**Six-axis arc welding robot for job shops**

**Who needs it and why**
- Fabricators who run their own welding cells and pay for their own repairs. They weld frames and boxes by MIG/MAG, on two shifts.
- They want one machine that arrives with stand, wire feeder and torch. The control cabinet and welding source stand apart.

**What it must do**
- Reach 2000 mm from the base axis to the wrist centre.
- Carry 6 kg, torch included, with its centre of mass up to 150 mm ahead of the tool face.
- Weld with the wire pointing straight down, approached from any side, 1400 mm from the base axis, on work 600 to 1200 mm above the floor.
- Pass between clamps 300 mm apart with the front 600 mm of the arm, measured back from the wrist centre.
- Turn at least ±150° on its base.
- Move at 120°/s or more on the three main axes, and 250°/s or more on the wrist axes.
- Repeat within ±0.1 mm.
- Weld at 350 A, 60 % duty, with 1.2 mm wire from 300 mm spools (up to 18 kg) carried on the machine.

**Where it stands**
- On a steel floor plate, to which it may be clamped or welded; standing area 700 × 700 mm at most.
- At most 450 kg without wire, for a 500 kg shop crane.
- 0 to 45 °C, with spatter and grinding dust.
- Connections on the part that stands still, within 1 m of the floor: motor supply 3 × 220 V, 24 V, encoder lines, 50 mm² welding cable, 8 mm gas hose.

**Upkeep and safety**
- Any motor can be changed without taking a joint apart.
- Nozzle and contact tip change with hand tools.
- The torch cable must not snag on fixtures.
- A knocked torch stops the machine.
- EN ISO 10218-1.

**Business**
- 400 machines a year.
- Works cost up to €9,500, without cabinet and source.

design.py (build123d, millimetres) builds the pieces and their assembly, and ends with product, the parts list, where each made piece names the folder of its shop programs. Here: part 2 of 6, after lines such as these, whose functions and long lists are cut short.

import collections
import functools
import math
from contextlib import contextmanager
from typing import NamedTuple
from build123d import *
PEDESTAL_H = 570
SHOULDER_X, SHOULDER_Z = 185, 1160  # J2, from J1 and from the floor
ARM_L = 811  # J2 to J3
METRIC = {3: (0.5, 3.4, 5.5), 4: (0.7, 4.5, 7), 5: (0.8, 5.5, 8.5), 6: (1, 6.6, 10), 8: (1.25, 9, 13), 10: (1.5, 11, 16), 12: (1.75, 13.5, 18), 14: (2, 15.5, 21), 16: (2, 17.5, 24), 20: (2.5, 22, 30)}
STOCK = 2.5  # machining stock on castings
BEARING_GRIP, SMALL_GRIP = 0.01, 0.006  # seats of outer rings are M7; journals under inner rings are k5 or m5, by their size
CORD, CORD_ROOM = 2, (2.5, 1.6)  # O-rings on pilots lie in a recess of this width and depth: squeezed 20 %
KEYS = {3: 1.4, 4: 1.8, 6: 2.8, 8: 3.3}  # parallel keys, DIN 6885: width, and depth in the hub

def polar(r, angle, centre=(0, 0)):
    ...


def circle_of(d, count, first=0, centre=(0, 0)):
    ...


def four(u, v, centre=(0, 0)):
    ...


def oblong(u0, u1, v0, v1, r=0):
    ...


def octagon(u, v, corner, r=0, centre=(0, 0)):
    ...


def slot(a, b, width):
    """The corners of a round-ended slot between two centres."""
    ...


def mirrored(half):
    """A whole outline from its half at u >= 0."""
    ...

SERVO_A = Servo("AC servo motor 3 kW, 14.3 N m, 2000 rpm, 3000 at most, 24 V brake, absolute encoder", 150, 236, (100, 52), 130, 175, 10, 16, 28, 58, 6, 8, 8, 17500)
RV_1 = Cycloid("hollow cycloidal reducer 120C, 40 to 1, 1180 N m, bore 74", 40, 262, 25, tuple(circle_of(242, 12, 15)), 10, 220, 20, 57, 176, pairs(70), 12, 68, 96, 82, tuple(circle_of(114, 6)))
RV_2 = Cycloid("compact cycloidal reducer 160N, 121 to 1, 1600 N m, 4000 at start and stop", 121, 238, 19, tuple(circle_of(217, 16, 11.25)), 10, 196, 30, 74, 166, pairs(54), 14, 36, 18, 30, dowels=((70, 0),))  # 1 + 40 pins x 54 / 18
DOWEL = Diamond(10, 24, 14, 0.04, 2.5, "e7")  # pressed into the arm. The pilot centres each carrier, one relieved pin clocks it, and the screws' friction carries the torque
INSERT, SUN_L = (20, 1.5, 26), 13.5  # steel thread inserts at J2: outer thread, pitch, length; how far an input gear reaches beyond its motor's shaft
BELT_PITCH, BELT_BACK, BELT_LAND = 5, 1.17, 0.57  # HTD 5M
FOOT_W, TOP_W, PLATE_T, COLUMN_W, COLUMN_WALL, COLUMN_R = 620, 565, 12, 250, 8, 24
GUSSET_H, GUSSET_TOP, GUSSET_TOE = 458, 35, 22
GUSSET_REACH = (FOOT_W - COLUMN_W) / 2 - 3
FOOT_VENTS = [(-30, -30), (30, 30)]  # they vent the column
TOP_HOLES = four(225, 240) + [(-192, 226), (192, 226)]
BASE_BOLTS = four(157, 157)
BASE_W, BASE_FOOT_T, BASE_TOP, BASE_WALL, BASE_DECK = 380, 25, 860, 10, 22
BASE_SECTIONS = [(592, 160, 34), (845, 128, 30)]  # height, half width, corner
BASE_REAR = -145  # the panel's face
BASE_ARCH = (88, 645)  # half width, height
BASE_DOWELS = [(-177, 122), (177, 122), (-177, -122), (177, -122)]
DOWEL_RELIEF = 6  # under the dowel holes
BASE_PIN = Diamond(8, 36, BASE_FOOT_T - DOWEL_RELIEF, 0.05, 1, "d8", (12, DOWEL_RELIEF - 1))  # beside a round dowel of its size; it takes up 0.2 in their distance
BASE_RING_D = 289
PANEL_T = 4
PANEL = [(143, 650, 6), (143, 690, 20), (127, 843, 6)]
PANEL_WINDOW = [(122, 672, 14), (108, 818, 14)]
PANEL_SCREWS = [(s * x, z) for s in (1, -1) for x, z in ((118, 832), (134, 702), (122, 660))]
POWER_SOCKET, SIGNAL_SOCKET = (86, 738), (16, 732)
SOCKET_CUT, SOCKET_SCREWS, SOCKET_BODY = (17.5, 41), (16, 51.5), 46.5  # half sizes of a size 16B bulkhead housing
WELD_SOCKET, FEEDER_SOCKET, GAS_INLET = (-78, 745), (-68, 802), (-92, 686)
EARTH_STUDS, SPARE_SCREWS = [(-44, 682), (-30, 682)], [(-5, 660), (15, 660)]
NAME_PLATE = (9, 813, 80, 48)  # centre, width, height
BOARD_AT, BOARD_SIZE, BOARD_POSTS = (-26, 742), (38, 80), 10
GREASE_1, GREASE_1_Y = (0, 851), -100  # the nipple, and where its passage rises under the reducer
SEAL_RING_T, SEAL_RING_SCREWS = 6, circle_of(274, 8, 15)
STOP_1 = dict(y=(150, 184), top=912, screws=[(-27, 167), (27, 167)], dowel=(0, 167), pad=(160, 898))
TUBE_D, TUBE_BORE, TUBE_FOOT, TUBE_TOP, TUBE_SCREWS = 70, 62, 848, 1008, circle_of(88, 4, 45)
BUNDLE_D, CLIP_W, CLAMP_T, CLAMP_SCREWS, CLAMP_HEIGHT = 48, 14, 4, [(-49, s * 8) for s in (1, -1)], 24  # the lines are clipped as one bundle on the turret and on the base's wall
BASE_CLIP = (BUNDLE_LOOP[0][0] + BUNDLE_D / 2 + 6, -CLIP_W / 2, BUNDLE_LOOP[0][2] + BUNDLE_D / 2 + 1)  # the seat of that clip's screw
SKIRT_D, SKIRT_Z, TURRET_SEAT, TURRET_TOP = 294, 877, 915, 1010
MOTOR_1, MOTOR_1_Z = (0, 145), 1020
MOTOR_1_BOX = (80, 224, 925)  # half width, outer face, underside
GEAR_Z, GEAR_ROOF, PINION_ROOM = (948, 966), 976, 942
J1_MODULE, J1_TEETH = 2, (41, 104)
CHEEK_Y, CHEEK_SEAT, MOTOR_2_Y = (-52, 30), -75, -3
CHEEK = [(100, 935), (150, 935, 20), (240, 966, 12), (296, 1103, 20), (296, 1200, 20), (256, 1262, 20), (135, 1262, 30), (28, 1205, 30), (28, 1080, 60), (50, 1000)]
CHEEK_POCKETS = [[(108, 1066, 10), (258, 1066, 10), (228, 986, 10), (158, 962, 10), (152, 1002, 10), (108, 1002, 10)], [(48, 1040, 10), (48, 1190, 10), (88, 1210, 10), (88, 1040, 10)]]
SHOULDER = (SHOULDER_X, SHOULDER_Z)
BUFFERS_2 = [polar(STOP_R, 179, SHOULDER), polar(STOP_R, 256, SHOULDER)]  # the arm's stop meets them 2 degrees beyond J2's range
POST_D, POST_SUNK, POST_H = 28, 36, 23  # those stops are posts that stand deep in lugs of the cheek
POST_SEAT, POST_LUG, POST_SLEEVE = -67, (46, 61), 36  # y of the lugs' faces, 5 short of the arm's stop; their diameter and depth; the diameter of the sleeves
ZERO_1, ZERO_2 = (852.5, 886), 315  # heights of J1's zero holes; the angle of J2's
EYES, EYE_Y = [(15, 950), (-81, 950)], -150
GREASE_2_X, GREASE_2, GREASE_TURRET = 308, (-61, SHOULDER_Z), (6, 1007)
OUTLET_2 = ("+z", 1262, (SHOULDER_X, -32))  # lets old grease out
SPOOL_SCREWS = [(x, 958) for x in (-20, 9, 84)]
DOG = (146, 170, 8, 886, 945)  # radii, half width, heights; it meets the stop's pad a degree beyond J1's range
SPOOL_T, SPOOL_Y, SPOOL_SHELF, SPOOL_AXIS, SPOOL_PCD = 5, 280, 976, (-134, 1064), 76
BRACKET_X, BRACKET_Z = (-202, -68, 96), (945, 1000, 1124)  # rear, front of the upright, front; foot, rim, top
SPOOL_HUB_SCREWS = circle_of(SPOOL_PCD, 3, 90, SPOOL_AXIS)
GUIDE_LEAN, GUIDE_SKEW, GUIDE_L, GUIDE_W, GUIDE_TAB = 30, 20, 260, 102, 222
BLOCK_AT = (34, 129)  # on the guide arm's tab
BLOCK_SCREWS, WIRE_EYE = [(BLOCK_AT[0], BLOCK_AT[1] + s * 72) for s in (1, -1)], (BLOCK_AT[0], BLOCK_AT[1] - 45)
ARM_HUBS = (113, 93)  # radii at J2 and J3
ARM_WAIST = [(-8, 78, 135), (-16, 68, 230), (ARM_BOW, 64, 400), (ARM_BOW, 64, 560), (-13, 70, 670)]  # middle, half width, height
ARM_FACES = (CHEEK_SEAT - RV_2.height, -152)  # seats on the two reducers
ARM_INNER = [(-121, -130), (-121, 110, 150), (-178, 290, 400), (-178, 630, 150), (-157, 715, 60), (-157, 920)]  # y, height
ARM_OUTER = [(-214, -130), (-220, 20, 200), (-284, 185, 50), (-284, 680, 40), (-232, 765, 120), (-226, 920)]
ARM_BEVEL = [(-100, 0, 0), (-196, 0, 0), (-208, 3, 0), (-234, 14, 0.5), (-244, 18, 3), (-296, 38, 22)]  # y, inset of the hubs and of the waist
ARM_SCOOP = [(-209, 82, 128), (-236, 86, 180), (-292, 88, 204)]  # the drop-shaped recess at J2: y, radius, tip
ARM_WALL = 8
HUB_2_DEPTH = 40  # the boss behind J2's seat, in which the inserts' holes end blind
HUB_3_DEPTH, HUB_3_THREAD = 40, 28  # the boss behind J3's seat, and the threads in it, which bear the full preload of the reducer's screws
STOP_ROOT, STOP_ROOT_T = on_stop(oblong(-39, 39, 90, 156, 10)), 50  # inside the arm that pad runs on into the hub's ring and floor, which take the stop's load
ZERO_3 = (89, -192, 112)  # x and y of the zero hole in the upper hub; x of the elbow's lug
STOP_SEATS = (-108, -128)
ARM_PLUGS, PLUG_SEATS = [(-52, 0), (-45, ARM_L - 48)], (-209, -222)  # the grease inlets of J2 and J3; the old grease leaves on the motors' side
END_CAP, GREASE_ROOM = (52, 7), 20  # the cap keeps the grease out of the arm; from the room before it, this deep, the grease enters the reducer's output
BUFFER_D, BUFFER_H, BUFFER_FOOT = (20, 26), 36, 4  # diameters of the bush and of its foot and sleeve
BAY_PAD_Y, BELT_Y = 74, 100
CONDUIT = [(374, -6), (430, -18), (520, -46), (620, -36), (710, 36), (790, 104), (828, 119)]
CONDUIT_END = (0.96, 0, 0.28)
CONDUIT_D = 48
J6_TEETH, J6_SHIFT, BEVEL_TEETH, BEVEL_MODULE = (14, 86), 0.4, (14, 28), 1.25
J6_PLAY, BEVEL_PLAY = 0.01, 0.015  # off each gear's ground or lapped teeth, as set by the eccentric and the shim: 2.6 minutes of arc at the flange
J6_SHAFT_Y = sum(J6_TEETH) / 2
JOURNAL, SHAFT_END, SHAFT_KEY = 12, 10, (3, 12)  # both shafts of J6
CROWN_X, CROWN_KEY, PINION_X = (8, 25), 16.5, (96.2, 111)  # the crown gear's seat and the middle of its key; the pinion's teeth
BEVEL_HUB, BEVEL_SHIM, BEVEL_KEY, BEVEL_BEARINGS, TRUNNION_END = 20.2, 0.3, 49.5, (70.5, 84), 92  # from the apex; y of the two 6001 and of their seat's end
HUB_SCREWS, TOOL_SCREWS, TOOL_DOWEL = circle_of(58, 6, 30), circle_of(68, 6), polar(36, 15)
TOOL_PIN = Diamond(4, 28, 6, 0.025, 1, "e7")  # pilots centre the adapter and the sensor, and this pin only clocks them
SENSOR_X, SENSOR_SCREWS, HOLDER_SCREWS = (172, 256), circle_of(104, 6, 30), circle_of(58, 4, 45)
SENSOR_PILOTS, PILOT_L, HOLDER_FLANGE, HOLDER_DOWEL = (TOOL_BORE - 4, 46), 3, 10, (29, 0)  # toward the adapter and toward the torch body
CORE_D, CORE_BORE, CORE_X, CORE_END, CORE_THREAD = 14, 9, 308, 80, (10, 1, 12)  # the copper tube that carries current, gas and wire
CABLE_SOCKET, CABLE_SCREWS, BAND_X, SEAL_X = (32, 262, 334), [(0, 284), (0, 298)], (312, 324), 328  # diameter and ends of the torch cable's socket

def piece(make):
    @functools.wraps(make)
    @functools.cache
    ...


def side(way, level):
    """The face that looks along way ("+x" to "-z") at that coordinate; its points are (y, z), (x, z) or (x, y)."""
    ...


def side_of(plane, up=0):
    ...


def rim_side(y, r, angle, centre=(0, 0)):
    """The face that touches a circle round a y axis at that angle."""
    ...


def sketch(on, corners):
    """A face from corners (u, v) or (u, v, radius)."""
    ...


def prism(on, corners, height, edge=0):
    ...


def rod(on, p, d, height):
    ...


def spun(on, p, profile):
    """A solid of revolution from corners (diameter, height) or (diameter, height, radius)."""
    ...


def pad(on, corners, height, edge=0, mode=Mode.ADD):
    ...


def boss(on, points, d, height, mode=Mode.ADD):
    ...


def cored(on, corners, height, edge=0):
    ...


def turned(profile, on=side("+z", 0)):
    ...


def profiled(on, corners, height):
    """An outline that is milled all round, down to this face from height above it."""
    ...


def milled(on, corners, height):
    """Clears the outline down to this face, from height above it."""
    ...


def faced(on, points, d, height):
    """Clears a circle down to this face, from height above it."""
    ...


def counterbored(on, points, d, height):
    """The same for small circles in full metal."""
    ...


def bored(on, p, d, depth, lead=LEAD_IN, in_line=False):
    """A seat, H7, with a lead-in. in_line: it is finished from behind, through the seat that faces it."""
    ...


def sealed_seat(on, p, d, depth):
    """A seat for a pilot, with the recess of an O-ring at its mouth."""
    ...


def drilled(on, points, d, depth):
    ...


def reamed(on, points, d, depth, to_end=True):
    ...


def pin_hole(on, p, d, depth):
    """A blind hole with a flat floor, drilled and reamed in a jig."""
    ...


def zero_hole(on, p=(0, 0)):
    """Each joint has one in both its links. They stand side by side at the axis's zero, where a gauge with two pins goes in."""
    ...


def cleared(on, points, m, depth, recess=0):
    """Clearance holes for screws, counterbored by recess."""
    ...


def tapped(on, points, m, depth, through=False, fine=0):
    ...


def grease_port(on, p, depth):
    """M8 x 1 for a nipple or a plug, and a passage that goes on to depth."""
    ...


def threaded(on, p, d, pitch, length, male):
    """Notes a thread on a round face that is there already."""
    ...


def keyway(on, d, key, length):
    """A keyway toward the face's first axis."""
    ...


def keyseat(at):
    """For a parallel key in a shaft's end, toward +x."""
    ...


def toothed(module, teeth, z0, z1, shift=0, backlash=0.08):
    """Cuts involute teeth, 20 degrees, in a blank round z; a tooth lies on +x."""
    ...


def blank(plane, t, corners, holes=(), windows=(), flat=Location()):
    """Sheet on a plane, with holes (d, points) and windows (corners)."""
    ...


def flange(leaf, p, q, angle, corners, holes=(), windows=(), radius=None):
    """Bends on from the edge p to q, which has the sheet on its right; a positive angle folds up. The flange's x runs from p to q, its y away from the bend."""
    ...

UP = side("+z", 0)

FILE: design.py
@piece
def make_p_clip(d, m):
    with BuildPart() as clip:
        boss(side("+y", -CLIP_W / 2), [(d / 2 + 6, d / 2 + 1)], d + 2, CLIP_W)
        pad(UP, oblong(-5, d / 2 + 6, -CLIP_W / 2, CLIP_W / 2), 2)
        boss(side("+y", -CLIP_W / 2), [(d / 2 + 6, d / 2 + 1)], d, CLIP_W, Mode.SUBTRACT)
        boss(UP, [(0, 0)], METRIC[m][1], 2, Mode.SUBTRACT)
    return clip.part


@piece
def make_harness_tie(d, offset, rise):
    with BuildPart() as tie:
        boss(side("+y", -4), [(offset, rise)], d + 2.4, 8)
        pad(UP, oblong(-5, offset + 5, -4, 4), 5)
        boss(side("+y", -4), [(offset, rise)], d, 8, Mode.SUBTRACT)
        tapped(side("-z", 0), [(0, 0)], 3, 7, True)
    return tie.part


def servo_rooms(s):
    """The bore of the frame, the bearings' diameter, and the heights between which the stator and the brake lie."""
    return 0.8 * s.frame, 2 * s.shaft + 2, (s.flange + 6, 0.66 * s.length), (0.7 * s.length, 0.88 * s.length)


@piece
def make_servo_frame(s):
    half, (bore, seat, *_), bell = s.frame / 2, servo_rooms(s), 0.93 * s.length
    with BuildPart() as frame:
        pad(UP, octagon(half, half, 0.04 * s.frame, 2), s.flange)
        pad(UP.up(s.flange), octagon(half - 0.5, half - 0.5, 0.13 * s.frame, 2), s.length - s.flange)
        boss(UP.up(s.flange), s.screws(), METRIC[s.m][2] + 0.07 * s.frame, s.length, Mode.SUBTRACT)  # channels for the screws
        if s.large:
            ribs = [oblong(half - 4.5, half + 1, (v - 0.025) * s.frame, (v + 0.025) * s.frame) for v in (-0.28, -0.19, 0.19, 0.28)]
            add([prism(UP.up(0.3 * s.length), r, bell - 0.3 * s.length).rotate(Axis.Z, a) for r in ribs for a in (0, 90, 180)], mode=Mode.SUBTRACT)
        if s.frame > 90:
            add(prism(UP.up(bell), oblong(-half, half, -half, half), 1) - prism(UP.up(bell), octagon(half - 1.5, half - 1.5, 0.13 * s.frame), 1), mode=Mode.SUBTRACT)  # seam of the end bell
            boss(UP.up(s.length), circle_of(s.cap[0] + 12, 4, 45) + circle_of(0.88 * s.frame, 4) * s.large, 0.055 * s.frame, 2.5)  # heads of its screws
        if s.large:
            pad(side("-y", 1 - half), oblong(-36, 36, 0.36 * s.length, 0.8 * s.length, 6), 37, 3)  # terminal box
        boss(UP, [(0, 0)], s.pilot - 0.06, -min(s.shoulder - 1, 4))
        boss(UP, s.screws(), METRIC[s.m][1], s.flange, Mode.SUBTRACT)
        add(spun(UP, (0, 0), [(0, -6), (s.shaft + 5, -6), (s.shaft + 5, 0), (seat, 0), (seat, s.flange), (bore, s.flange), (bore, s.length - s.flange), (seat, s.length - s.flange), (seat, s.length), (0, s.length)]), mode=Mode.SUBTRACT)
    return frame.part


@piece
def make_servo_rotor(s):
    bore, _, (z0, z1), (b0, _) = servo_rooms(s)
    core, neck = 0.55 * bore - 1, s.shaft + 4
    with BuildPart() as rotor:
        add(spun(UP, (0, 0), [(0, -s.shaft_l), (s.shaft - 1, -s.shaft_l), (s.shaft, 0.5 - s.shaft_l), (s.shaft, -s.shoulder), (neck, -s.shoulder), (neck, z0), (core, z0), (core, z1), (neck, z1), (neck, b0), (0.8 * bore, b0), (0.8 * bore, b0 + 3), (neck, b0 + 3), (neck, s.length), (8, s.length), (8, s.length + 12), (0, s.length + 12)]))
        pad(side("+x", 0), oblong(-s.key / 2, s.key / 2, 3 - s.shaft_l, -s.shoulder - 6, s.key / 2 - 0.1), s.shaft / 2 + KEYS[s.key] - 0.3)
        if s.end_m:
            tapped(side("-z", -s.shaft_l), [(0, 0)], s.end_m, 2.5 * s.end_m)
    return rotor.part


@piece
def make_servo_stator(s):
    bore, _, (z0, z1), _ = servo_rooms(s)
    with BuildPart() as stator:
        add(spun(UP, (0, 0), [(0.55 * bore, z0), (0.62 * bore, z0), (0.62 * bore, z0 - 5), (0.88 * bore, z0 - 5), (0.88 * bore, z0), (bore, z0), (bore, z1 - 4), (0.88 * bore, z1 - 4), (0.88 * bore, z1 + 1), (0.62 * bore, z1 + 1), (0.62 * bore, z1 - 4), (0.55 * bore, z1 - 4)]))
    return stator.part


@piece
def make_servo_brake(s):
    bore, _, _, (b0, b1) = servo_rooms(s)
    with BuildPart() as brake:
        add(spun(UP, (0, 0), [(0.55 * bore, b0 - 2), (bore, b0 - 2), (bore, b1), (s.shaft + 7, b1), (s.shaft + 7, b0 + 3.2), (0.84 * bore, b0 + 3.2), (0.84 * bore, b0 - 0.2), (0.55 * bore, b0 - 0.2)]))
    return brake.part


@piece
def make_servo_encoder(s):
    with BuildPart() as encoder:
        add(spun(UP.up(s.length), (0, 0), [(s.shaft + 6, 0), (s.cap[0] - 10, 0), (s.cap[0] - 10, 18), (0, 18), (0, 13), (8.2, 13), (8.2, 2), (s.shaft + 6, 2)]))
    return encoder.part


@piece
def make_servo_cap(s):
    d, height = s.cap
    with BuildPart() as cap:
        add(spun(UP.up(s.length), (0, 0), [(d - 6, 0), (d + 2, 0), (d + 2, 3), (d, 4), (d - 2, height, 0.07 * d), (0, height), (0, height - 3), (d - 8, height - 3, 0.04 * d)]))
        pad(side("-y", 2.5 - d / 2), oblong(-0.15 * d, 0.15 * d, s.length + 0.25 * height, s.length + 0.8 * height, 2), 6)
        if 90 < s.frame and not s.large:
            boss(UP.up(s.length + height - 1), circle_of(0.72 * d, 4, 45), 5.5, 2.5)  # heads of its screws
    return cap.part


def servo_outlets(s):
    """Where the power lead and the encoder lead leave, and their ways."""
    if s.large:
        return [((0, -s.frame / 2 - 66, 0.8 * s.length + 34), (0, -1, 0)), ((42, -s.cap[0] / 2 - 24, s.length + 0.52 * s.cap[1]), (1, 0, 0))]
    return [((0, -s.frame / 2 - 3 * (s.frame > 90) - 4, 0.45 * s.length), (0, 0, -1)), ((0, -s.frame / 2 - 2.7, s.length + 0.1 * s.cap[1]), (0, 0, -1))]


@piece
def make_servo_power_plug(s):
    (_, y, z), _ = servo_outlets(s)[0]
    with BuildPart() as plug:
        if s.large:
            bend, box = -s.frame / 2 - 18, 0.8 * s.length
            add(spun(UP.up(box), (0, bend), [(0, 0), (32, 0), (32, 4), (24, 4), (24, 12), (29, 12), (29, 22), (25, 22), (25, 46.5, 12), (0, 46.5)]))
            add(spun(side("-y", bend), (0, z), [(0, 0), (23, 0), (23, 20), (32, 22), (32, 36), (24, 38), (24, bend - y), (0, bend - y)]))
        else:
            pad(side("-y", 0.5 - s.frame / 2), oblong(-0.12 * s.frame, 0.12 * s.frame, z, z + 0.22 * s.length, 2), 2 * (-y - s.frame / 2) + 0.5, 1)
    return plug.part


@piece
def make_servo_encoder_plug(s):
    (x, y, z), _ = servo_outlets(s)[1]
    wall = -s.cap[0] / 2 - 3.5
    with BuildPart() as plug:
        if s.large:
            add(spun(side("-y", wall), (0, z), [(0, 0), (24, 0), (24, 4), (19, 4), (19, 31, 6), (0, 31)]))
            add(spun(side("+x", 0), (y, z), [(0, 0), (17, 0), (17, 14), (23, 16), (23, 34), (16, 36), (16, x), (0, x)]))
        else:
            pad(side("-y", wall), oblong(-0.12 * s.cap[0], 0.12 * s.cap[0], z, s.length + 0.75 * s.cap[1], 2), wall - y + 4.2, 1)
            if s.frame > 90:
                boss(side("-y", y - 4.2), four(0.12 * s.cap[0] - 3.5, 0.325 * s.cap[1] - 3.5, (0, s.length + 0.425 * s.cap[1])), 4, 1.5)  # heads of its screws
    return plug.part


def cycloid_stack(r):
    """The case's bore, and the heights of the rear bearing, the two discs and the front bearing."""
    rear, front = 9 - r.back, r.height - 24
    disc = (front - rear - 16) / 2
    return r.carrier + 10, rear, (rear + 12, rear + 14 + disc), disc, front


@piece
def make_cycloid_case(r):
    room = cycloid_stack(r)[0]
    with BuildPart() as case:
        top = r.height - 7
        add(spun(UP, (0, 0), [(room, -r.back), (r.pilot - 1, -r.back), (r.pilot, 0.5 - r.back), (r.pilot, 0), (r.flange, 0), (r.flange, r.flange_t - 1), (r.flange - 2, r.flange_t), (r.pilot, r.flange_t), (r.pilot, top - 1), (r.pilot - 2, top), (r.carrier + 0.4, top), (r.carrier + 0.4, top - 4), (room, top - 4)]))
        boss(UP, r.screws, METRIC[r.m][1], r.flange_t, Mode.SUBTRACT)
    return case.part


@piece
def make_cycloid_carrier(r):
    room, rear, _, _, front = cycloid_stack(r)
    with BuildPart() as carrier:
        boss(UP.up(rear), [(0, 0)], room - 20.1, 10)
        boss(UP.up(rear), r.out_screws, r.out_m + 6, front - rear)
        add(spun(UP, (0, 0), [(0, front), (room - 20.1, front), (room - 20.1, front + 11), (r.carrier - 0.04, front + 11), (r.carrier - 0.04, r.height - 0.5), (r.carrier - 1, r.height), (0, r.height)]))
        boss(UP.up(rear), [(0, 0)], r.bore, r.height - rear, Mode.SUBTRACT)
        boss(UP.up(rear), circle_of(2 * r.cranks, 3), 14, front + 10 - rear, Mode.SUBTRACT)
        if r.sun_screws:
            tapped(UP.up(r.height), r.out_screws, r.out_m, 20)
        else:
            boss(UP.up(rear), r.out_screws, METRIC[r.out_m][1], r.height - rear, Mode.SUBTRACT)
            boss(UP.up(r.height), r.dowels, DOWEL.d + 0.02, DOWEL.shank - DOWEL.length - 1, Mode.SUBTRACT)
    return carrier.part


@piece
def make_cycloid_disc(r):
    room, _, _, thick, _ = cycloid_stack(r)
    lobes = [polar(room / 2 - 1.6 + 1.2 * (-1) ** k, 360 * k / 78) for k in range(78)]
    with BuildPart() as disc:
        pad(UP, lobes, thick)
        boss(UP, r.out_screws, r.out_m + 9, thick, Mode.SUBTRACT)
        boss(UP, circle_of(2 * r.cranks, 3), 22, thick, Mode.SUBTRACT)
        boss(UP, [(0, 0)], r.bore + 3, thick, Mode.SUBTRACT)
    return disc.part


@piece
def make_cycloid_crank(r):
    _, rear, (first, _), _, front = cycloid_stack(r)
    gear = 2 * r.cranks - r.sun - 1
    with BuildPart() as crank:
        add(spun(UP, (0, 0), [(0, -r.back), (gear, -r.back), (gear, rear - 1), (14, rear - 1), (14, first), (22, first), (22, front - 2), (14, front - 2), (14, front + 9), (0, front + 9)]))
    return crank.part


@piece
def make_cycloid_input(r, s, motor):
    """The input gear; motor is the height of the motor's flange."""
    with BuildPart() as gear:
        if r.sun_screws:
            add(spun(UP, (0, 0), [(r.bore - 8, 30), (r.bore - 0.4, 30), (r.bore - 0.4, 8 - r.back), (r.sun, 8 - r.back), (r.sun, motor + 10), (128, motor + 10), (128, motor), (r.sun - 0.1, motor), (r.sun - 0.1, motor - 3.9), (r.bore - 8, motor - 3.9)]))
            tapped(side("-z", motor), r.sun_screws, 6, 10, True)
        else:
            start, tip, hole, hub = motor + s.shoulder, motor + s.shaft_l, METRIC[s.end_m][1], s.shaft + 12  # the hub ends behind the planets
            add(spun(UP, (0, 0), [(s.shaft, start), (hub, start), (hub, tip + 2.5), (r.sun, tip + 3.5), (r.sun, tip + SUN_L), (hole, tip + SUN_L), (hole, tip + 1.5), (s.shaft, tip + 0.2)]))
            cored(UP.up(start), oblong(0, s.shaft / 2 + KEYS[s.key], -s.key / 2, s.key / 2), tip - 2.5 - start)
    return gear.part


@piece
def make_wave_housing(w):
    with BuildPart() as housing:
        if w.bore:
            add(spun(UP, (0, 0), [(w.shaft + 0.4, -w.depth), (w.body - 1, -w.depth), (w.body, 0.5 - w.depth), (w.body, 0), (w.flange, 0), (w.flange, w.flange_t), (w.body, w.flange_t), (w.body, w.height - 5), (w.out + 0.2, w.height - 5), (w.out + 0.2, 8), (w.body - 42, 8), (w.body - 42, 8 - w.depth), (w.shaft + 0.4, 8 - w.depth)]))
        else:
            add(spun(UP, (0, 0), [(w.shaft + 0.4, -11), (70, -11), (70, -w.flange_t), (w.flange, -w.flange_t), (w.flange, 0), (w.body, 0), (w.body, w.depth - 0.5), (w.body - 1, w.depth), (w.out + 0.2, w.depth), (w.out + 0.2, 10), (66, 10), (66, -4), (w.shaft + 0.4, -4)]))
        boss(UP.up(-w.flange_t * (not w.bore)), w.screws, METRIC[w.m][1], w.flange_t, Mode.SUBTRACT)
    return housing.part


@piece
def make_wave_output(w):
    """The output flange with its flexspline."""
    cup, low, plate = (w.body - 42.4, 10 - w.depth, 10) if w.bore else (65.6, -3, 11)
    with BuildPart() as output:
        add(spun(UP, (0, 0), [(w.bore, plate), (cup - 2, plate), (cup - 2, low), (cup, low), (cup, plate), (w.out, plate), (w.out, w.height - 0.5), (w.out - 1, w.height), (w.bore, w.height)]))
        tapped(UP.up(w.height), w.out_screws, w.out_m, 2 * w.out_m + 2)
    return output.part


@piece
def make_wave_input(w):
    """The input shaft with its wave generator."""
    cam, low, high = (w.body - 44.8, 10 - w.depth, 28 - w.depth) if w.bore else (63.2, -3, 6)
    with BuildPart() as shaft:
        add(spun(UP, (0, 0), [(w.bore, -w.shaft_l), (w.shaft, -w.shaft_l), (w.shaft, low), (cam, low), (cam, high), (w.shaft, high), (w.shaft, 8.5), (w.bore, 8.5)]))
        if w.bore:
            tapped(side("-z", -w.shaft_l), w.in_screws, 4, 10)
        else:
            pad(side("+x", 0), oblong(-2, 2, 1 - w.shaft_l, -14, 1.9), w.shaft / 2 + KEYS[4] - 0.3)
    return shaft.part


def pitch_radius(teeth):
    return teeth * BELT_PITCH / (2 * math.pi)


@piece
def make_pulley(teeth, belt, bore, key=0, hub=(0, 0), flanged=True, holes=(), nose=0, pilot=0):
    """The belt's middle lies on z = 0 and the hub below it; its key and the set screw on that lie along x."""
    r, half = pitch_radius(teeth) - BELT_LAND, belt / 2 + 1
    with BuildPart() as pulley:
        add(spun(UP.up(-half - 1.5), (0, 0), [(bore, 0), (2 * r, 0), (2 * r, 2 * half + 3), (bore, 2 * half + 3)]))
        boss(UP.up(-half - 1.5), circle_of(2 * r - 1.2, teeth), 3.1, 2 * half + 3, Mode.SUBTRACT)
        if flanged:
            add([spun(UP.up(z), (0, 0), [(bore, 0), (2 * r + 5, 0), (2 * r + 5, 1.5), (bore, 1.5)]) for z in (-half - 1.5, half)])
        if hub[0]:
            add(spun(UP.up(-half - 1.5), (0, 0), [(bore, 0), (hub[0], 0), (hub[0], -hub[1]), (bore, -hub[1])]))
        if nose:
            add(spun(UP.up(half + 1.5), (0, 0), [(bore, 0), (bore + 6, 0), (bore + 6, nose), (bore, nose)]))
        if pilot:  # a collar that centres it on a hollow shaft
            add(spun(UP.up(half + 1.5), (0, 0), [(pilot + 0.02, 0), (2 * r + 2, 0), (2 * r + 2, 4), (pilot + 1, 4), (pilot + 0.02, 3.5)]))
        if key:
            cored(UP.up(-40), oblong(0, bore / 2 + KEYS[key], -key / 2, key / 2), 80)
        if hub[0]:
            tapped(side("+x", hub[0] / 2), [(0, -half - 1.5 - hub[1] / 2)], 4, (hub[0] - bore) / 2 + 0.4, True)
        if holes:
            boss(UP.up(-40), holes, METRIC[4][1], 80, Mode.SUBTRACT)
    return pulley.part


def belt_teeth(teeth, span):
    r1, r2 = map(pitch_radius, teeth)
    return round((2 * span + math.pi * (r1 + r2) + (r2 - r1) ** 2 / span) / BELT_PITCH)


@piece
def make_belt(teeth, span, width):
    """Round pulleys at x = 0 and x = span; the teeth in mesh are left out."""
    radii = [pitch_radius(n) for n in teeth]
    lean = math.degrees(math.asin((radii[1] - radii[0]) / span))
    loops = []
    for h in (BELT_BACK, -BELT_LAND):
        at = lambda k, angle: UP.at(polar(radii[k] + h, angle, (k * span, 0)), -width / 2)
        edges = [Edge.make_three_point_arc(at(0, 90 + lean), at(0, 180), at(0, -90 - lean)), Edge.make_three_point_arc(at(1, 90 + lean), at(1, 0), at(1, -90 - lean))]
        for s in (1, -1):
            a, b = at(0, s * (90 + lean)), at(1, s * (90 + lean))
            run, along, inward = (b - a).length, (b - a).normalized(), UP.at(polar(-1, s * (90 + lean)))
            places = [x for x in range(16, int(run) - 16, BELT_PITCH)] if h < 0 else []
            points = [a, *(a + along * (x + u) + inward * v for x in places for u, v in ((-1.6, 0), (-0.8, 2), (0.8, 2), (1.6, 0))), b]
            edges += [Edge.make_line(p, q) for p, q in zip(points, points[1:])]
        loops.append(Wire(edges))
    with BuildPart() as belt:
        extrude(Face(loops[0], loops[1:]), amount=width, dir=(0, 0, 1))
    return belt.part


@piece
def make_bevel_gear(teeth, mate):
    """The apex of its pitch cone is the origin; a tooth and the key lie toward +x. The pinion is one with its shaft."""
    m, cone, crown = BEVEL_MODULE, math.atan2(teeth, mate), teeth > mate
    reach, virtual, pressure = m * math.hypot(teeth, mate) / 2, m * teeth / 2 / math.cos(cone), math.radians(20)
    involute = lambda a: math.tan(a) - a
    half = lambda e: math.degrees((math.pi * m / 2 - BEVEL_PLAY) / (2 * virtual) + involute(pressure) - involute(math.acos(min(1, virtual * math.cos(pressure) / (virtual + e))))) / math.cos(cone)
    flank = [(e * m, half(e * m)) for e in (-1.3, -0.4, 0.2, 0.95)]
    star = lambda z: Wire.make_polygon([UP.at(polar(z * math.tan(cone + math.atan(e / reach)), 360 * k / teeth + s * a), z) for k in range(teeth) for s in (-1, 1) for e, a in flank[::-s]])
    back = lambda e, f=1: (2 * f * (reach * math.sin(cone) + e * math.cos(cone)), f * (reach * math.cos(cone) - e * math.sin(cone)))
    bore, hub, length = (SHAFT_END, 18, CROWN_X[1]) if crown else (0, 15.4, BEVEL_HUB)
    journal, step_at, end = JOURNAL + SMALL_GRIP, TRUNNION_END - J6_SHAFT_Y - 0.2, BELT_Y - J6_SHAFT_Y + 6.5
    with BuildPart() as gear:
        add(spun(UP, (0, 0), [(bore, back(-2.2, 0.7)[1]), back(-2.2, 0.7), back(1.6, 0.7), back(1.6), back(-3), (bore, back(-3)[1])]))
        add(Solid.make_loft([star(3), star(length + 1)], ruled=True), mode=Mode.INTERSECT)
        if crown:
            add(spun(UP, (0, 0), [(bore, back(-3)[1]), (hub, back(-3)[1]), (hub, length), (bore + 0.6, length), (bore, length - 0.3)]))
            cored(UP, oblong(0, bore / 2 + KEYS[SHAFT_KEY[0]], -SHAFT_KEY[0] / 2, SHAFT_KEY[0] / 2), length)
            boss(UP, [(0, 0)], 14, CROWN_X[0] - 0.3, Mode.SUBTRACT)  # seat of the end washer
        else:
            add(spun(UP, (0, 0), [(0, back(-3)[1]), (back(-3)[0], back(-3)[1]), (hub, length - 0.6), (hub, length), (journal, length), (journal, step_at - 0.3), (JOURNAL - 0.6, step_at), (SHAFT_END, step_at), (SHAFT_END, end - 0.5), (SHAFT_END - 1, end), (0, end)]))
            keyseat(BEVEL_KEY)
            tapped(UP.up(end), [(0, 0)], 4, 10)
    return gear.part


@piece
def make_bulkhead():
    with BuildPart() as housing:
        pad(UP, [(*p, 4) for p in four(22, 56.5)], 4)
        pad(UP, [(*p, 4) for p in four(22, SOCKET_BODY)], 28)
        pad(UP.up(-14), [(*p, 2) for p in four(SOCKET_CUT[0] - 1, SOCKET_CUT[1] - 1)], 14)  # insert
        boss(UP, four(*SOCKET_SCREWS), METRIC[4][1], 4, Mode.SUBTRACT)
        for s in (1, -1):  # levers
            add(prism(UP.up(16), oblong(-25, 25, s * 29, s * 50.5, 4), 22) - prism(UP.up(16), oblong(-22.2, 22.2, s * 20, s * (SOCKET_BODY + 0.5)), 22) - prism(UP.up(16), oblong(-12, 12, s * 20, s * 56), 6), mode=Mode.ADD)
        boss(side("+x", -24), [(s * 37, 22) for s in (1, -1)], 7, 48)
        pad(side("+x", 21), oblong(-24, 24, 12, 18), 7)  # the lever's grip
        pad(side("+x", 26), oblong(-24, 24, 12, 46, 4), 4)
        boss(UP.up(4), four(*SOCKET_SCREWS), 8, 40, Mode.SUBTRACT)
    return housing.part


@piece
def make_hood():
    with BuildPart() as hood:
        pad(side("+x", -21.5), mirrored([(SOCKET_BODY, 28), (SOCKET_BODY, 42), (38, 84, 6)]), 43, 2)
    return hood.part


@piece
def make_hood_gland():
    with BuildPart() as gland:
        add(spun(UP.up(84), (0, 0), [(0, 0), (34, 0), (34, 22), (29, 27), (0, 27)]))
        add([prism(UP.up(z), circle_of(42, 6), 6) for z in (84, 96)])
    return gland.part


@piece
def make_weld_socket():
    with BuildPart() as socket:
        add(spun(UP, (0, 0), [(12, -12), (29, -12), (29, 0), (78, 0), (78, 8), (73, 8), (73, 5), (40, 5), (38, 16), (22, 18), (12, 18)]))
        add([prism(UP.up(5), oblong(18, 37.5, -1.2, 1.2), 3).rotate(Axis.Z, a) for a in (45, 90, 135, 225, 270, 315)])  # ribs
        boss(UP, FLANGE_SCREWS((0, 0), 27), METRIC[4][1], 5, Mode.SUBTRACT)
    return socket.part


@piece
def make_weld_terminal():
    with BuildPart() as terminal:
        boss(UP.up(-26), [(0, 0)], 12, 46)  # its inner end is the lead's crimp barrel
        pad(side("+x", -2.5), oblong(-18, 18, 18, 52, 6), 5)  # tab for the cable lug
        boss(side("+x", -2.5), [(0, 38)], 10.5, 5, Mode.SUBTRACT)
    return terminal.part


@piece
def make_round_socket(half, profile):
    with BuildPart() as socket:
        pad(UP, [(*p, 3) for p in four(half + 3.5, half + 3.5)], 3)
        add(spun(UP, (0, 0), [(0, -12), (21, -12), (21, 0), *profile, (0, profile[-1][1])]))
        boss(UP, four(half, half), METRIC[3][1], 3, Mode.SUBTRACT)
    return socket.part


@piece
def make_conduit():
    """The corrugated conduit as far as it lies in the fork; the rest bends with the wrist and is drawn with the cables."""
    path = Edge.make_spline([(x, 0, z) for x, z in [(CONDUIT[0][0] + 16, CONDUIT[0][1]), *CONDUIT[1:]]], [(1, 0, 0), CONDUIT_END])
    count = 2 * round(path.length / 8)
    across = lambda k, d: Wire.make_circle(d / 2, Plane(path @ (k / count), x_dir=(0, 1, 0), z_dir=path % (k / count)))
    collar = lambda d, x: Wire.make_circle(d / 2, side("+x", CONDUIT[0][0] + x).plane((0, CONDUIT[0][1])))
    outer, inner = ([*(collar(d - wall, x) for d, x in ((43, -7), (45.2, -3), (44, -2), (44, 2.5), (50, 5), (50, 12))), *(across(k, CONDUIT_D - wall - 6 * (k % 2 == 0)) for k in range(count + 1))] for wall in (0, 2.4))
    with BuildPart() as conduit:
        add(Solid(Shell([*Shell.make_loft(outer, ruled=True).faces(), *Shell.make_loft(inner, ruled=True).faces(), Face(outer[0], inner[:1]), Face(outer[-1], inner[-1:])])))
    return conduit.part


@piece
def make_spool_spindle():
    with BuildPart() as spindle:
        add(spun(UP, (0, 0), [(0, 0), (100, 0), (100, 8), (30, 8), (30, 163), (36, 163), (36, 168), (0, 168)]))
        cored(UP.up(168), circle_of(16, 6), -6)  # the screw that sets the brake
        tapped(side("-z", 0), circle_of(SPOOL_PCD, 3, 90), 6, 8, True)
    return spindle.part


@piece
def make_spool_hub():  # fits the 50.5 bore and the driving hole of a 300 mm spool, EN ISO 544
    with BuildPart() as hub:
        add(spun(UP, (0, 0), [(30.1, 8), (104, 8), (104, 3), (128, 3), (128, 11, 2), (56, 12), (50, 15), (50, 118), (48, 118), (48, 163), (30.1, 163)]))
        boss(UP.up(10), [(44.5, 0)], 9.5, 14)  # driving pin
        add(prism(UP.up(140), circle_of(102, 6), 28, 2) & spun(UP, (0, 0), [(48, 140), (98, 140), (98, 164), (94, 168), (66, 168), (62, 163), (48, 163)]))  # the nut, run back
    return hub.part

@piece
def make_collision_sensor():
    (x0, x1), (spigot, recess) = SENSOR_X, SENSOR_PILOTS
    with BuildPart() as sensor:
        add(spun(UP, (0, 0), [(36, x0 - PILOT_L), (spigot - 1, x0 - PILOT_L), (spigot - 0.04, x0 - PILOT_L + 0.5), (spigot - 0.04, x0), (116, x0), (116, x0 + 8), (92, x0 + 8), (92, x1 - 22), (60, x1 - 18), (60, x1 - 12), (76, x1 - 12), (76, x1), (recess, x1), (recess, x1 - PILOT_L - 0.5), (36, x1 - PILOT_L - 0.5)]))
        boss(UP.up(x0), SENSOR_SCREWS, METRIC[5][1], 8, Mode.SUBTRACT)
        boss(UP.up(x0), [TOOL_DOWEL], TOOL_PIN.d + 0.02, 5, Mode.SUBTRACT)
        boss(UP.up(x1), [HOLDER_DOWEL], 4.02, -7, Mode.SUBTRACT)
        tapped(UP.up(x1), HOLDER_SCREWS, 5, 10)
    return sensor.part


@piece
def make_cable_socket():
    (d, x0, x1), bore = CABLE_SOCKET, CORE_D + 0.05
    groove = lambda size, a, b: [(bore, b), (size, b), (size, a), (bore, a)]
    with BuildPart() as socket:
        add(spun(UP, (0, 0), [(8, x0), (d - 0.05, x0), (d - 0.05, x1 - 0.5), (d - 1, x1), (bore + 2, x1), (bore, x1 - 1.5), *groove(CORE_D + 2 * CORD_ROOM[1], SEAL_X - 1.25, SEAL_X + 1.25), *groove(CORE_D + 1, *BAND_X), (bore, CORE_X - 2), (8, CORE_X - 2)]))
        tapped(side("+y", d / 2), CABLE_SCREWS, 5, 7)
    return socket.part


@piece
def make_contact_tip():
    with BuildPart() as tip:
        add(spun(UP, (0, 0), [(1.4, -8), (6, -8), (6, 0), (9, 0), (9, 20), (5, 30), (1.4, 30)]))
        threaded(UP, (0, 0), 6, 1, 8, True)
    return tip.part


# ================================================================ Pedestal
@piece
def make_pedestal_foot():  # it has no anchor holes: it is clamped or welded to the floor plate, for the robot tips it otherwise
    with BuildPart() as foot:
        blank(Plane.XY, PLATE_T, octagon(FOOT_W / 2, FOOT_W / 2, 22), [(9, FOOT_VENTS)])
    return foot.part


@piece
def make_pedestal_top():
    with BuildPart() as top:
        blank(Plane.XY, PLATE_T, octagon(TOP_W / 2, TOP_W / 2, 14), [(18, TOP_HOLES), (METRIC[20][1], BASE_BOLTS)])
        reamed(side("+z", PLATE_T), BASE_DOWELS[:2], BASE_PIN.d, PLATE_T)
    return top.part


@piece
def make_pedestal_column():
    half = COLUMN_W / 2
    with BuildPart() as column:
        pad(side("+z", 0), oblong(-half, half, -half, half, COLUMN_R), PEDESTAL_H - 2 * PLATE_T)
        half -= COLUMN_WALL
        cored(side("+z", 0), oblong(-half, half, -half, half, COLUMN_R - COLUMN_WALL), PEDESTAL_H)
    return column.part


@piece
def make_gusset():
    with BuildPart() as gusset:
        blank(Plane.XY, PLATE_T, [(12, 0), (GUSSET_REACH, 0), (GUSSET_REACH, GUSSET_TOE), (GUSSET_TOP, GUSSET_H), (0, GUSSET_H), (0, 12)])
    return gusset.part


# ================================================================ Base
def base_tower(inset, low, high):
    """The tapering octagon between two heights."""
    (z0, w0, c0), (z1, w1, c1) = BASE_SECTIONS
    sections = []
    for z in (low, high):
        f = (z - z0) / (z1 - z0)
        w, c, rear = w0 + (w1 - w0) * f - inset, c0 + (c1 - c0) * f - inset / 2, BASE_REAR + inset + 2
        sections.append(sketch(side("+z", z), mirrored([(w - 12, rear, 8), (w, rear + 22, 8), (w, w + 6 - c, 10), (w - c, w + 6, 10)])).outer_wire())
    return Solid.make_loft(sections, ruled=True)


@functools.cache
def base_casting():
    half, floor, deck = BASE_W / 2, side("+z", PEDESTAL_H - STOCK), BASE_TOP - BASE_DECK
    quarter = [(half - 12, 88, 10), (half, 102, 10), (half, half - 24, 10), (half - 24, half, 10), (102, half, 10), (88, half - 12, 10)]
    with BuildPart() as base:
        pad(floor, mirrored([(x, -y, r) for x, y, r in reversed(quarter)] + quarter), BASE_FOOT_T + STOCK)
        add(base_tower(0, BASE_SECTIONS[0][0], BASE_SECTIONS[1][0] + 1))
        add(spun(side("+z", 0), (0, 0), [(0, deck - 10), (240, deck - 10), (BASE_RING_D, deck + 7), (BASE_RING_D, BASE_TOP + STOCK), (0, BASE_TOP + STOCK)]))
        pad(side("+y", BASE_REAR), mirrored([(x + 1, z + (1 if z > 700 else -4), r) for x, z, r in PANEL]), 16)
        pad(side("+z", deck), oblong(-42, 42, 120, STOP_1["y"][1] + 2, 8), BASE_DECK + STOCK)  # lug of the J1 stop
        boss(side("+y", BASE_REAR), [GREASE_1], 16, 14)
        boss(floor, BASE_BOLTS, 44, BASE_FOOT_T + 2 * STOCK + 2)
        add(base_tower(BASE_WALL, PEDESTAL_H - 10, deck - STOCK), mode=Mode.SUBTRACT)
        pad(side("+z", BASE_CLIP[2]), oblong(BASE_CLIP[0] - 18, BASE_CLIP[0] + 14, BASE_CLIP[1] - 10, BASE_CLIP[1] + 10, 3), 12)  # lug of the bundle's clip
        cored(side("+y", -half - 1), oblong(-BASE_ARCH[0], BASE_ARCH[0], PEDESTAL_H - 30, BASE_ARCH[1], 12), 70)
        cored(side("+y", BASE_REAR - 5), mirrored(PANEL_WINDOW), 30)
        boss(side("+z", deck - 10), [(0, 0)], TUBE_D - 2 * STOCK, 50, Mode.SUBTRACT)
        boss(floor, BASE_DOWELS, 18, STOCK + DOWEL_RELIEF, Mode.SUBTRACT)
    return base.part


@piece
def make_base():
    top, under, rear = side("+z", BASE_TOP), side("-z", BASE_TOP - BASE_DECK), side("-y", BASE_REAR)
    seats = side("+z", PEDESTAL_H + BASE_FOOT_T + 2)
    with BuildPart() as base:
        add(base_casting())
        milled(side("-z", PEDESTAL_H), oblong(-240, 240, -240, 240), STOCK)
        faced(under, [(0, 0)], 176, STOCK)
        milled(top, oblong(-200, 200, -200, 220), STOCK)
        counterbored(seats, BASE_BOLTS, 32, STOCK)
        bored(top, (0, 0), RV_1.carrier, 2)  # pilot of the reducer
        bored(top.up(-2), (0, 0), 106, BASE_TOP - 2 - TUBE_FOOT)  # flange of the cable tube
        bored(side("+z", TUBE_FOOT), (0, 0), TUBE_D, TUBE_FOOT - BASE_TOP + BASE_DECK, 0)
        cleared(top.up(-2), RV_1.out_screws, RV_1.out_m, BASE_DECK - 2)
        tapped(side("+z", TUBE_FOOT), TUBE_SCREWS, 4, TUBE_FOOT - BASE_TOP + BASE_DECK, True)
        tapped(top, SEAL_RING_SCREWS, 6, 10)
        tapped(side("-z", BASE_CLIP[2]), [BASE_CLIP[:2]], 5, 12, True)
        zero_hole(side("+x", BASE_RING_D / 2), (0, ZERO_1[0]))
        tapped(top, STOP_1["screws"], 12, BASE_DECK, True)
        reamed(top, [STOP_1["dowel"]], 10, 13, False)
        cleared(seats, BASE_BOLTS, 20, BASE_FOOT_T + 2)
        reamed(side("+z", PEDESTAL_H + BASE_FOOT_T), BASE_DOWELS, BASE_PIN.d, BASE_PIN.shank)
        tapped(rear, PANEL_SCREWS, 6, 9)
        drilled(rear, SPARE_SCREWS, 5, 3)  # room for the tips of the tag's screws
        grease_port(rear, GREASE_1, GREASE_1_Y - BASE_REAR + 3)
        drilled(top, [(GREASE_1[0], GREASE_1_Y)], 5, BASE_TOP - GREASE_1[1])
    return base.part


BOARD_SCREWS = four(BOARD_SIZE[0] / 2 - 4, BOARD_SIZE[1] / 2 - 4)
NAME_SCREWS = [(NAME_PLATE[0] + s * (NAME_PLATE[2] / 2 - 5), NAME_PLATE[1]) for s in (1, -1)]
FLANGE_SCREWS = lambda centre, u: [(centre[0] + s * u, centre[1]) for s in (1, -1)]


@piece
def make_connector_panel():
    sockets = (POWER_SOCKET, SIGNAL_SOCKET)
    with BuildPart() as panel:
        leaf = blank(Plane.XZ, PANEL_T, mirrored(PANEL), [(METRIC[6][1], PANEL_SCREWS), (30, [WELD_SOCKET]), (22, [FEEDER_SOCKET]), (10.5, [GAS_INLET])], [[(*p, 2) for p in four(*SOCKET_CUT, c)] for c in sockets])
        tapped(leaf.top(), [p for c in sockets for p in four(*SOCKET_SCREWS, c)] + FLANGE_SCREWS(WELD_SOCKET, 27) + EARTH_STUDS, 4, PANEL_T, True)
        tapped(leaf.top(), four(13, 13, FEEDER_SOCKET) + NAME_SCREWS + SPARE_SCREWS + [(BOARD_AT[0] + u, BOARD_AT[1] + v) for u, v in BOARD_SCREWS], 3, PANEL_T, True)
    return panel.part


@piece
def make_name_plate():
    x, z, w, h = NAME_PLATE
    with BuildPart() as plate:
        blank(Plane.XZ, 1, [(*p, 2) for p in four(w / 2, h / 2, (x, z))], [(METRIC[3][1], NAME_SCREWS)])
    return plate.part


@piece
def make_seal_ring():
    with BuildPart() as ring:
        turned([(RV_1.pilot + 1, 0), (BASE_RING_D - 4, 0), (BASE_RING_D - 4, SEAL_RING_T - 1), (BASE_RING_D - 6, SEAL_RING_T), (250, SEAL_RING_T), (250, 16), (248, 17), (RV_1.pilot + 21, 17), (RV_1.pilot + 20, 16), (RV_1.pilot + 20, 6.5), (RV_1.pilot + 1, 6.5)])
        cleared(side("+z", SEAL_RING_T), SEAL_RING_SCREWS, 6, SEAL_RING_T)
    return ring.part


@piece
def make_cable_tube():
    length = TUBE_TOP - TUBE_FOOT
    with BuildPart() as tube:
        turned([(TUBE_BORE + 3, 0), (104.95, 0), (105.95, 0.5), (105.95, 5), (TUBE_D, 5), (TUBE_D, length - 2), (TUBE_D - 2, length), (TUBE_BORE + 3, length), (TUBE_BORE, length - 1.5), (TUBE_BORE, 1.5)])
        cleared(side("+z", 5), TUBE_SCREWS, 4, 5)
    return tube.part


@piece
def make_harness_bracket():
    t, half, clip = CLAMP_T, BUNDLE_D / 2, BUNDLE_D / 2 + 6
    edge, low = -half - 1 - 2 * t, 2 * t
    with BuildPart() as bracket:
        foot = blank(Plane.XY, t, [(edge, -16), (edge, 16), (-56, 16, 3), (-56, -16, 3)], [(METRIC[5][1], CLAMP_SCREWS)])
        upright = flange(foot, (edge, 16), (edge, -16), 90, [(0, 0), (32, 0), (32, 4), (24 + clip, 6, 3), (24 + clip, CLAMP_HEIGHT + 10 - low, 4), (0, CLAMP_HEIGHT + 10 - low, 4)])
        tapped(upright.top(), [(16 + clip, CLAMP_HEIGHT - low)], 5, t, True)
    return bracket.part


@piece
def make_turret_stop():
    (y0, y1), height, (pad_y, pad_z) = STOP_1["y"], STOP_1["top"] - BASE_TOP, STOP_1["pad"]
    with BuildPart() as stop:
        profiled(side("+y", y0), mirrored([(40, 0), (40, 12), (10, 12, 8), (10, height)]), y1 - y0)
        cleared(side("+z", 12), STOP_1["screws"], 12, 12)
        pin_hole(side("-z", 0), STOP_1["dowel"], 10, 13)
        tapped(side("+x", 10), [(pad_y, pad_z - BASE_TOP)], 6, 20, True)
    return stop.part


# ================================================================ Turret
@functools.cache
def turret_casting():
    floor, half, outer, under = side("+z", 0), *MOTOR_1_BOX
    motor = side("+y", MOTOR_2_Y + STOCK)
    with BuildPart() as turret:
        add(spun(floor, (0, 0), [(0, SKIRT_Z), (SKIRT_D, SKIRT_Z, 3), (SKIRT_D, 975, 14), (250, 992, 20), (130, 996, 10), (118, TURRET_TOP, 3), (0, TURRET_TOP)]))
        pad(side("+z", under), [(half, 70, 10), (half, outer - 16, 8), (half - 16, outer + STOCK, 8), (16 - half, outer + STOCK, 8), (-half, outer - 16, 8), (-half, 70, 10)], MOTOR_1_Z + STOCK - under, 3)
        pad(side("+y", CHEEK_Y[0]), [(*p[:2], p[2] if len(p) > 2 else 8) for p in CHEEK], CHEEK_Y[1] - CHEEK_Y[0], 4)
        add(spun(side("-y", CHEEK_Y[0]), SHOULDER, [(0, -14), (216, -14), (RV_2.flange + 2, 2), (RV_2.flange + 2, CHEEK_Y[0] - CHEEK_SEAT + STOCK), (0, CHEEK_Y[0] - CHEEK_SEAT + STOCK)]))
        pad(side("+x", 72), [(-118, 985, 5), (-45, 985, 5), (-45, 1060, 5)], 16, 3)  # ribs on both sides of the cheek
        pad(side("+x", 86), [(112, 975, 5), (20, 975, 5), (20, 1062, 5)], 14, 3)
        pad(side("+y", EYE_Y - STOCK), oblong(-102, 36, 929, 971, 20), 62)
        pad(side("+z", DOG[3]), oblong(-DOG[1], -DOG[0] + 6, -DOG[2], DOG[2], 3), DOG[4] - DOG[3])
        pad(side("+y", outer - 30), oblong(50, SPOOL_SCREWS[2][0] + 12, 942, 974), 30 + STOCK)  # lug of the spool bracket
        boss(side("+x", GREASE_2_X), [GREASE_2], 22, -19)
        cored(motor, octagon(80, 80, 8, 11, SHOULDER), 70)
        for corners in CHEEK_POCKETS:
            cored(side("+y", CHEEK_Y[0] + 14), corners, 90, 5)
        boss(side("-y", POST_SEAT + POST_LUG[1]), BUFFERS_2, POST_LUG[0], POST_LUG[1] + STOCK)
        cored(side("+z", SHOULDER_Z - 6), [(SHOULDER_X + r, y) for r, y in ((55, -47), (90, -47), (90, -66), (104, -66), (104, -39), (55, -39))], 12)  # joins that port to the room behind the reducer
        add(spun(side("-y", CHEEK_SEAT), SHOULDER, [(0, 10), (RV_2.pilot - 5, 10), (RV_2.pilot - 5, 1 - RV_2.back, 3), (136, 1 - RV_2.back), (136, -62, 2), (SERVO_A.pilot - 5, -62), (SERVO_A.pilot - 5, -85), (0, -85)]), mode=Mode.SUBTRACT)
        add(spun(floor, (0, 0), [(0, SKIRT_Z - 1), (270, SKIRT_Z - 1), (268, TURRET_SEAT - STOCK, 3), (RV_1.pilot - 4, TURRET_SEAT - STOCK), (RV_1.pilot - 4, GEAR_ROOF, 4), (TUBE_D + 7, GEAR_ROOF), (TUBE_D + 7, 1030), (0, 1030)]), mode=Mode.SUBTRACT)
        add(rod(side("+z", PINION_ROOM), MOTOR_1, SERVO_A.pilot - 5, 100) - prism(side("+y", outer - 24), oblong(-70, 70, under, GEAR_ROOF), 24), mode=Mode.SUBTRACT)
        boss(side("+z", PINION_ROOM - 10), [MOTOR_1], 46, 12, Mode.SUBTRACT)  # room for the pinion's screw
    return turret.part


@piece
def make_turret():
    seat, left, right = side("-z", TURRET_SEAT), side("+y", MOTOR_2_Y), side("-y", CHEEK_SEAT)
    motor, outer, eyes = side("+z", MOTOR_1_Z), side("+y", MOTOR_1_BOX[1]), side("-y", EYE_Y)
    lugs, front = side("-y", POST_SEAT), side("+x", GREASE_2_X)
    with BuildPart() as turret:
        add(turret_casting())
        faced(seat, [(0, 0)], 265, 2 * STOCK)
        sealed_seat(seat, (0, 0), RV_1.pilot, RV_1.back + 1)
        bored(side("-z", GEAR_ROOF), (0, 0), 100, 10)  # H7: the outer ring of the centre gear's bearing, whose load stands still, slides in
        bored(side("-z", GEAR_ROOF + 10), (0, 0), 90, 12)  # lip seal on the cable tube
        tapped(seat, RV_1.screws, RV_1.m, 17.5)
        drilled(seat, [RV_1.screws[k] for k in (4, 6, 8, 9)], RV_1.m - METRIC[RV_1.m][0], 80)  # four go through, for the fixture
        milled(motor, oblong(-104, 85, 58, 250, 12), STOCK)
        sealed_seat(motor, MOTOR_1, SERVO_A.pilot, 8)
        tapped(motor, SERVO_A.screws(MOTOR_1), SERVO_A.m, 20)
        faced(right, [SHOULDER], RV_2.flange + 8, STOCK)
        sealed_seat(right, SHOULDER, RV_2.pilot, RV_2.back + 1)
        tapped(right, [(SHOULDER_X + u, SHOULDER_Z + v) for u, v in RV_2.screws], RV_2.m, 18)
        faced(lugs, BUFFERS_2, POST_SLEEVE + 2, STOCK)
        for p in BUFFERS_2:
            bored(lugs, p, POST_D, POST_SUNK)
        tapped(lugs.up(-POST_SUNK), BUFFERS_2, 8, 17)
        milled(eyes, oblong(-125, 60, 905, 995), STOCK)
        tapped(eyes, EYES, 16, 30)
        milled(left, octagon(79, 79, 8, 11, SHOULDER), STOCK)
        sealed_seat(left, SHOULDER, SERVO_A.pilot, 11)
        tapped(left, SERVO_A.screws(SHOULDER), SERVO_A.m, 15)
        milled(outer, oblong(-110, 110, 905, 1045), STOCK)
        tapped(outer, SPOOL_SCREWS, 8, 14)
        grease_port(outer, GREASE_TURRET, 20)
        grease_port(front, GREASE_2, 20)
        grease_port(side(*OUTLET_2[:2]), OUTLET_2[2], 42)
        tapped(side("+z", TURRET_TOP), CLAMP_SCREWS, 5, 10)
        zero_hole(side("-y", -SKIRT_D / 2), (0, ZERO_1[1]))
        zero_hole(rim_side(-64, RV_2.flange / 2 + 1, ZERO_2, SHOULDER))
    return turret.part


@piece
def make_centre_gear():
    tip, wide, hub = J1_MODULE * (J1_TEETH[1] + 2), GEAR_Z[1] - GEAR_Z[0], GEAR_ROOF - GEAR_Z[0]
    with BuildPart() as gear:
        turned([(RV_1.sun + 1, 0), (tip, 0), (tip, wide), (87, wide), (87, hub), (80 + BEARING_GRIP, hub), (80 + BEARING_GRIP, hub + 9.5), (79, hub + 10), (74, hub + 10), (74, 4), (RV_1.sun, 4), (RV_1.sun, 0.5)])
        toothed(J1_MODULE, J1_TEETH[1], 0, wide)
        cleared(side("+z", wide), RV_1.sun_screws, 6, wide)
    return gear.part


@piece
def make_turret_pinion():
    tip, wide, length = J1_MODULE * (J1_TEETH[0] + 2), 20, MOTOR_1_Z - SERVO_A.shoulder - GEAR_Z[0] + 1
    with BuildPart() as pinion:
        turned([(SERVO_A.shaft + 1, 0), (tip, 0), (tip, wide), (46, wide), (46, length - 1), (44, length), (SERVO_A.shaft + 1, length), (SERVO_A.shaft, length - 0.5), (SERVO_A.shaft, 0.5)])
        keyway(side("+z", length), SERVO_A.shaft, SERVO_A.key, length)
        toothed(J1_MODULE, J1_TEETH[0], 0, wide)
    return pinion.part


@piece
def make_pinion_washer():  # hardened, for it bridges the pinion's bore under the end screw
    with BuildPart() as washer:
        blank(Plane.XY, 4, [(*p, 19) for p in four(19, 19)], [(METRIC[8][1], [(0, 0)])])
    return washer.part


@piece
def make_stop_post():  # J2's peak torque and the arm's weight press on it with 38 kN, 14 from its lug: 260 MPa
    d, length, hole, head = POST_D - 0.02, POST_SUNK + POST_H, METRIC[8][1], METRIC[8][2] + 1
    with BuildPart() as post:
        turned([(hole, 0), (d - 2, 0), (d, 1), (d, length - 1), (d - 2, length), (head, length), (head, length - 9), (hole, length - 9)])
    return post.part


@piece
def make_buffer_bush():
    body, foot = BUFFER_D
    with BuildPart() as bush:
        turned([(13, 0), (foot - 0.04, 0), (foot - 0.04, BUFFER_FOOT), (body, BUFFER_FOOT), (body, BUFFER_H - 0.5), (body - 1, BUFFER_H), (13, BUFFER_H)])
    return bush.part


# ================================================================ Spool holder
@piece
def make_spool_bracket():
    t, (rear, middle, front), (foot, rim, top) = SPOOL_T, BRACKET_X, BRACKET_Z
    inner, outer, length, low = MOTOR_1_BOX[1] + 2 * t, SPOOL_Y - 2 * t, front - rear, SPOOL_SHELF + t
    with BuildPart() as bracket:
        web = blank(Plane.XY.offset(SPOOL_SHELF - t), t, oblong(rear, front, inner, outer))
        flange(web, (front, inner), (rear, inner), -90, [(0, 0), (length, 0), (length, low - 3 * t - foot, 4), (0, low - 3 * t - foot, 4)])
        upright = [(0, 0), (length, 0), (length, rim - low, 4), (middle - rear, rim - low, 6), (middle - rear, top - low, 5), (0, top - low, 5)]
        flange(web, (rear, outer), (front, outer), 90, upright, [(METRIC[6][1], [(x - rear, z - low) for x, z in SPOOL_HUB_SCREWS])])
        cleared(side("+y", inner - t), SPOOL_SCREWS, 8, t)
    return bracket.part


@piece
def make_guide_arm():
    half, skew = GUIDE_W / 2, GUIDE_W / 2 * math.tan(math.radians(GUIDE_SKEW))
    at = lambda across, along: polar(across, GUIDE_LEAN, polar(along, 90 + GUIDE_LEAN, SPOOL_AXIS))
    ends, (u, _) = (at(-half, GUIDE_L + skew), at(half, GUIDE_L - skew)), BLOCK_AT
    with BuildPart() as arm:
        leaf = blank(Plane.XZ.offset(SPOOL_T - SPOOL_Y), SPOOL_T, [*ends, (*at(half, -half), half - 1), (*at(-half, -half), half - 1)], [(METRIC[6][1], SPOOL_HUB_SCREWS)])
        wide = math.dist(*ends)
        tab = flange(leaf, *ends, -90, [(0, 0), (wide, 0), (wide, 24, 20), (u + 22, GUIDE_TAB, 6), (u - 22, GUIDE_TAB, 6), (0, 24, 20)], [(14, [WIRE_EYE])])
        tapped(tab.top(), BLOCK_SCREWS, 5, SPOOL_T, True)
    return arm.part


@piece
def make_hose_block():
    with BuildPart() as block:
        profiled(side("+z", 0), [(*p, 4) for p in four(16, 84, BLOCK_AT)], 11)
        cleared(side("+z", 11), BLOCK_SCREWS, 5, 11)
        drilled(side("+z", 11), [WIRE_EYE], 12, 11)  # takes the end of a wire conduit
    return block.part


# ================================================================ Lower arm
def arm_outline(y, hubs, waist):
    on, low, high = side("+y", y), ARM_HUBS[0] - hubs, ARM_HUBS[1] - hubs
    start, end, edges = polar(low, 16), polar(high, -14, (0, ARM_L)), []
    for s in (1, -1):
        points = [start, *((s * x + w - waist, z) for x, w, z in ARM_WAIST), end]
        edges.append(Edge.make_spline([on.at((s * w, z)) for w, z in points], [on.u * (s * math.cos(a)) + on.v * math.sin(a) for a in map(math.radians, (106, 76))]))
    for (w, z), tip in ((start, -low), (end, ARM_L + high)):
        edges.append(Edge.make_three_point_arc(on.at((w, z)), on.at((0, tip)), on.at((-w, z))))
    return Wire(edges)


def arm_scoop(wall):
    drop = lambda r, tip: [(-r, -r, r - 1), (r, -r, r - 1), (r, 0.4 * r, r - 1), (-12, tip, 14), (-r, 0.4 * r, r - 1)]
    return Solid.make_loft([sketch(side("+y", y + wall), drop(r + wall, tip + 2 * wall)).outer_wire() for y, r, tip in ARM_SCOOP], ruled=True)


def arm_body(wall):
    across = [(p[0] - wall, *p[1:]) for p in ARM_INNER] + [(p[0] + wall, *p[1:]) for p in reversed(ARM_OUTER)]
    return Solid.make_loft([arm_outline(y, hubs + wall, waist + wall) for y, hubs, waist in ARM_BEVEL], ruled=True) & prism(side("+x", -130), across, 260)


def toward_plug(k, r):
    """The point of hub k that lies that far from its middle, toward its grease plug."""
    (x, z), middle = ARM_PLUGS[k], (0, k * ARM_L)
    return polar(r, math.degrees(math.atan2(z - middle[1], x)), middle)


def grease_passage(k):
    """Drilled aslant from hub k's bore into the foot of its grease port."""
    mouth = side("+y", ARM_FACES[k] - GREASE_ROOM / 2).at(toward_plug(k, END_CAP[0] / 2))
    run = mouth - side("+y", PLUG_SEATS[k] + 12.5).at(ARM_PLUGS[k])
    drilled(side_of(Plane(mouth, z_dir=run), 4), [(0, 0)], 6, run.length + 4)


@functools.cache
def arm_room():
    """The core: the hollow of the arm, less the seats of the bolt circles."""
    with BuildPart() as room:
        add(arm_body(ARM_WALL))
        add(spun(side("-y", 0), (0, 0), [(0, 100), (218, 100), (218, 156), (RV_2.carrier, 160), (RV_2.carrier, HUB_2_DEPTH - ARM_FACES[0]), (0, HUB_2_DEPTH - ARM_FACES[0])]), mode=Mode.SUBTRACT)
        cored(side("+y", STOP_SEATS[0]), STOP_ROOT, -STOP_ROOT_T)
        boss(side("+x", 76), [(ZERO_3[1], ARM_L)], 28, 20, Mode.SUBTRACT)
        boss(side("+y", ARM_FACES[1] - HUB_3_DEPTH), [(0, ARM_L)], 120, 100, Mode.SUBTRACT)
        cored(side("-y", ARM_SCOOP[0][0] + ARM_WALL - 1), oblong(-130, 130, -130, 84), 100)
        add(arm_scoop(ARM_WALL), mode=Mode.SUBTRACT)
        cored(side("+z", ARM_L - 75), oblong(-130, 130, -212, -300), 190)
        for k, plug in enumerate(ARM_PLUGS):  # webs for the grease passages
            cored(side("-y", -180), slot(toward_plug(k, 36), plug, 18), 35)
    return room.part
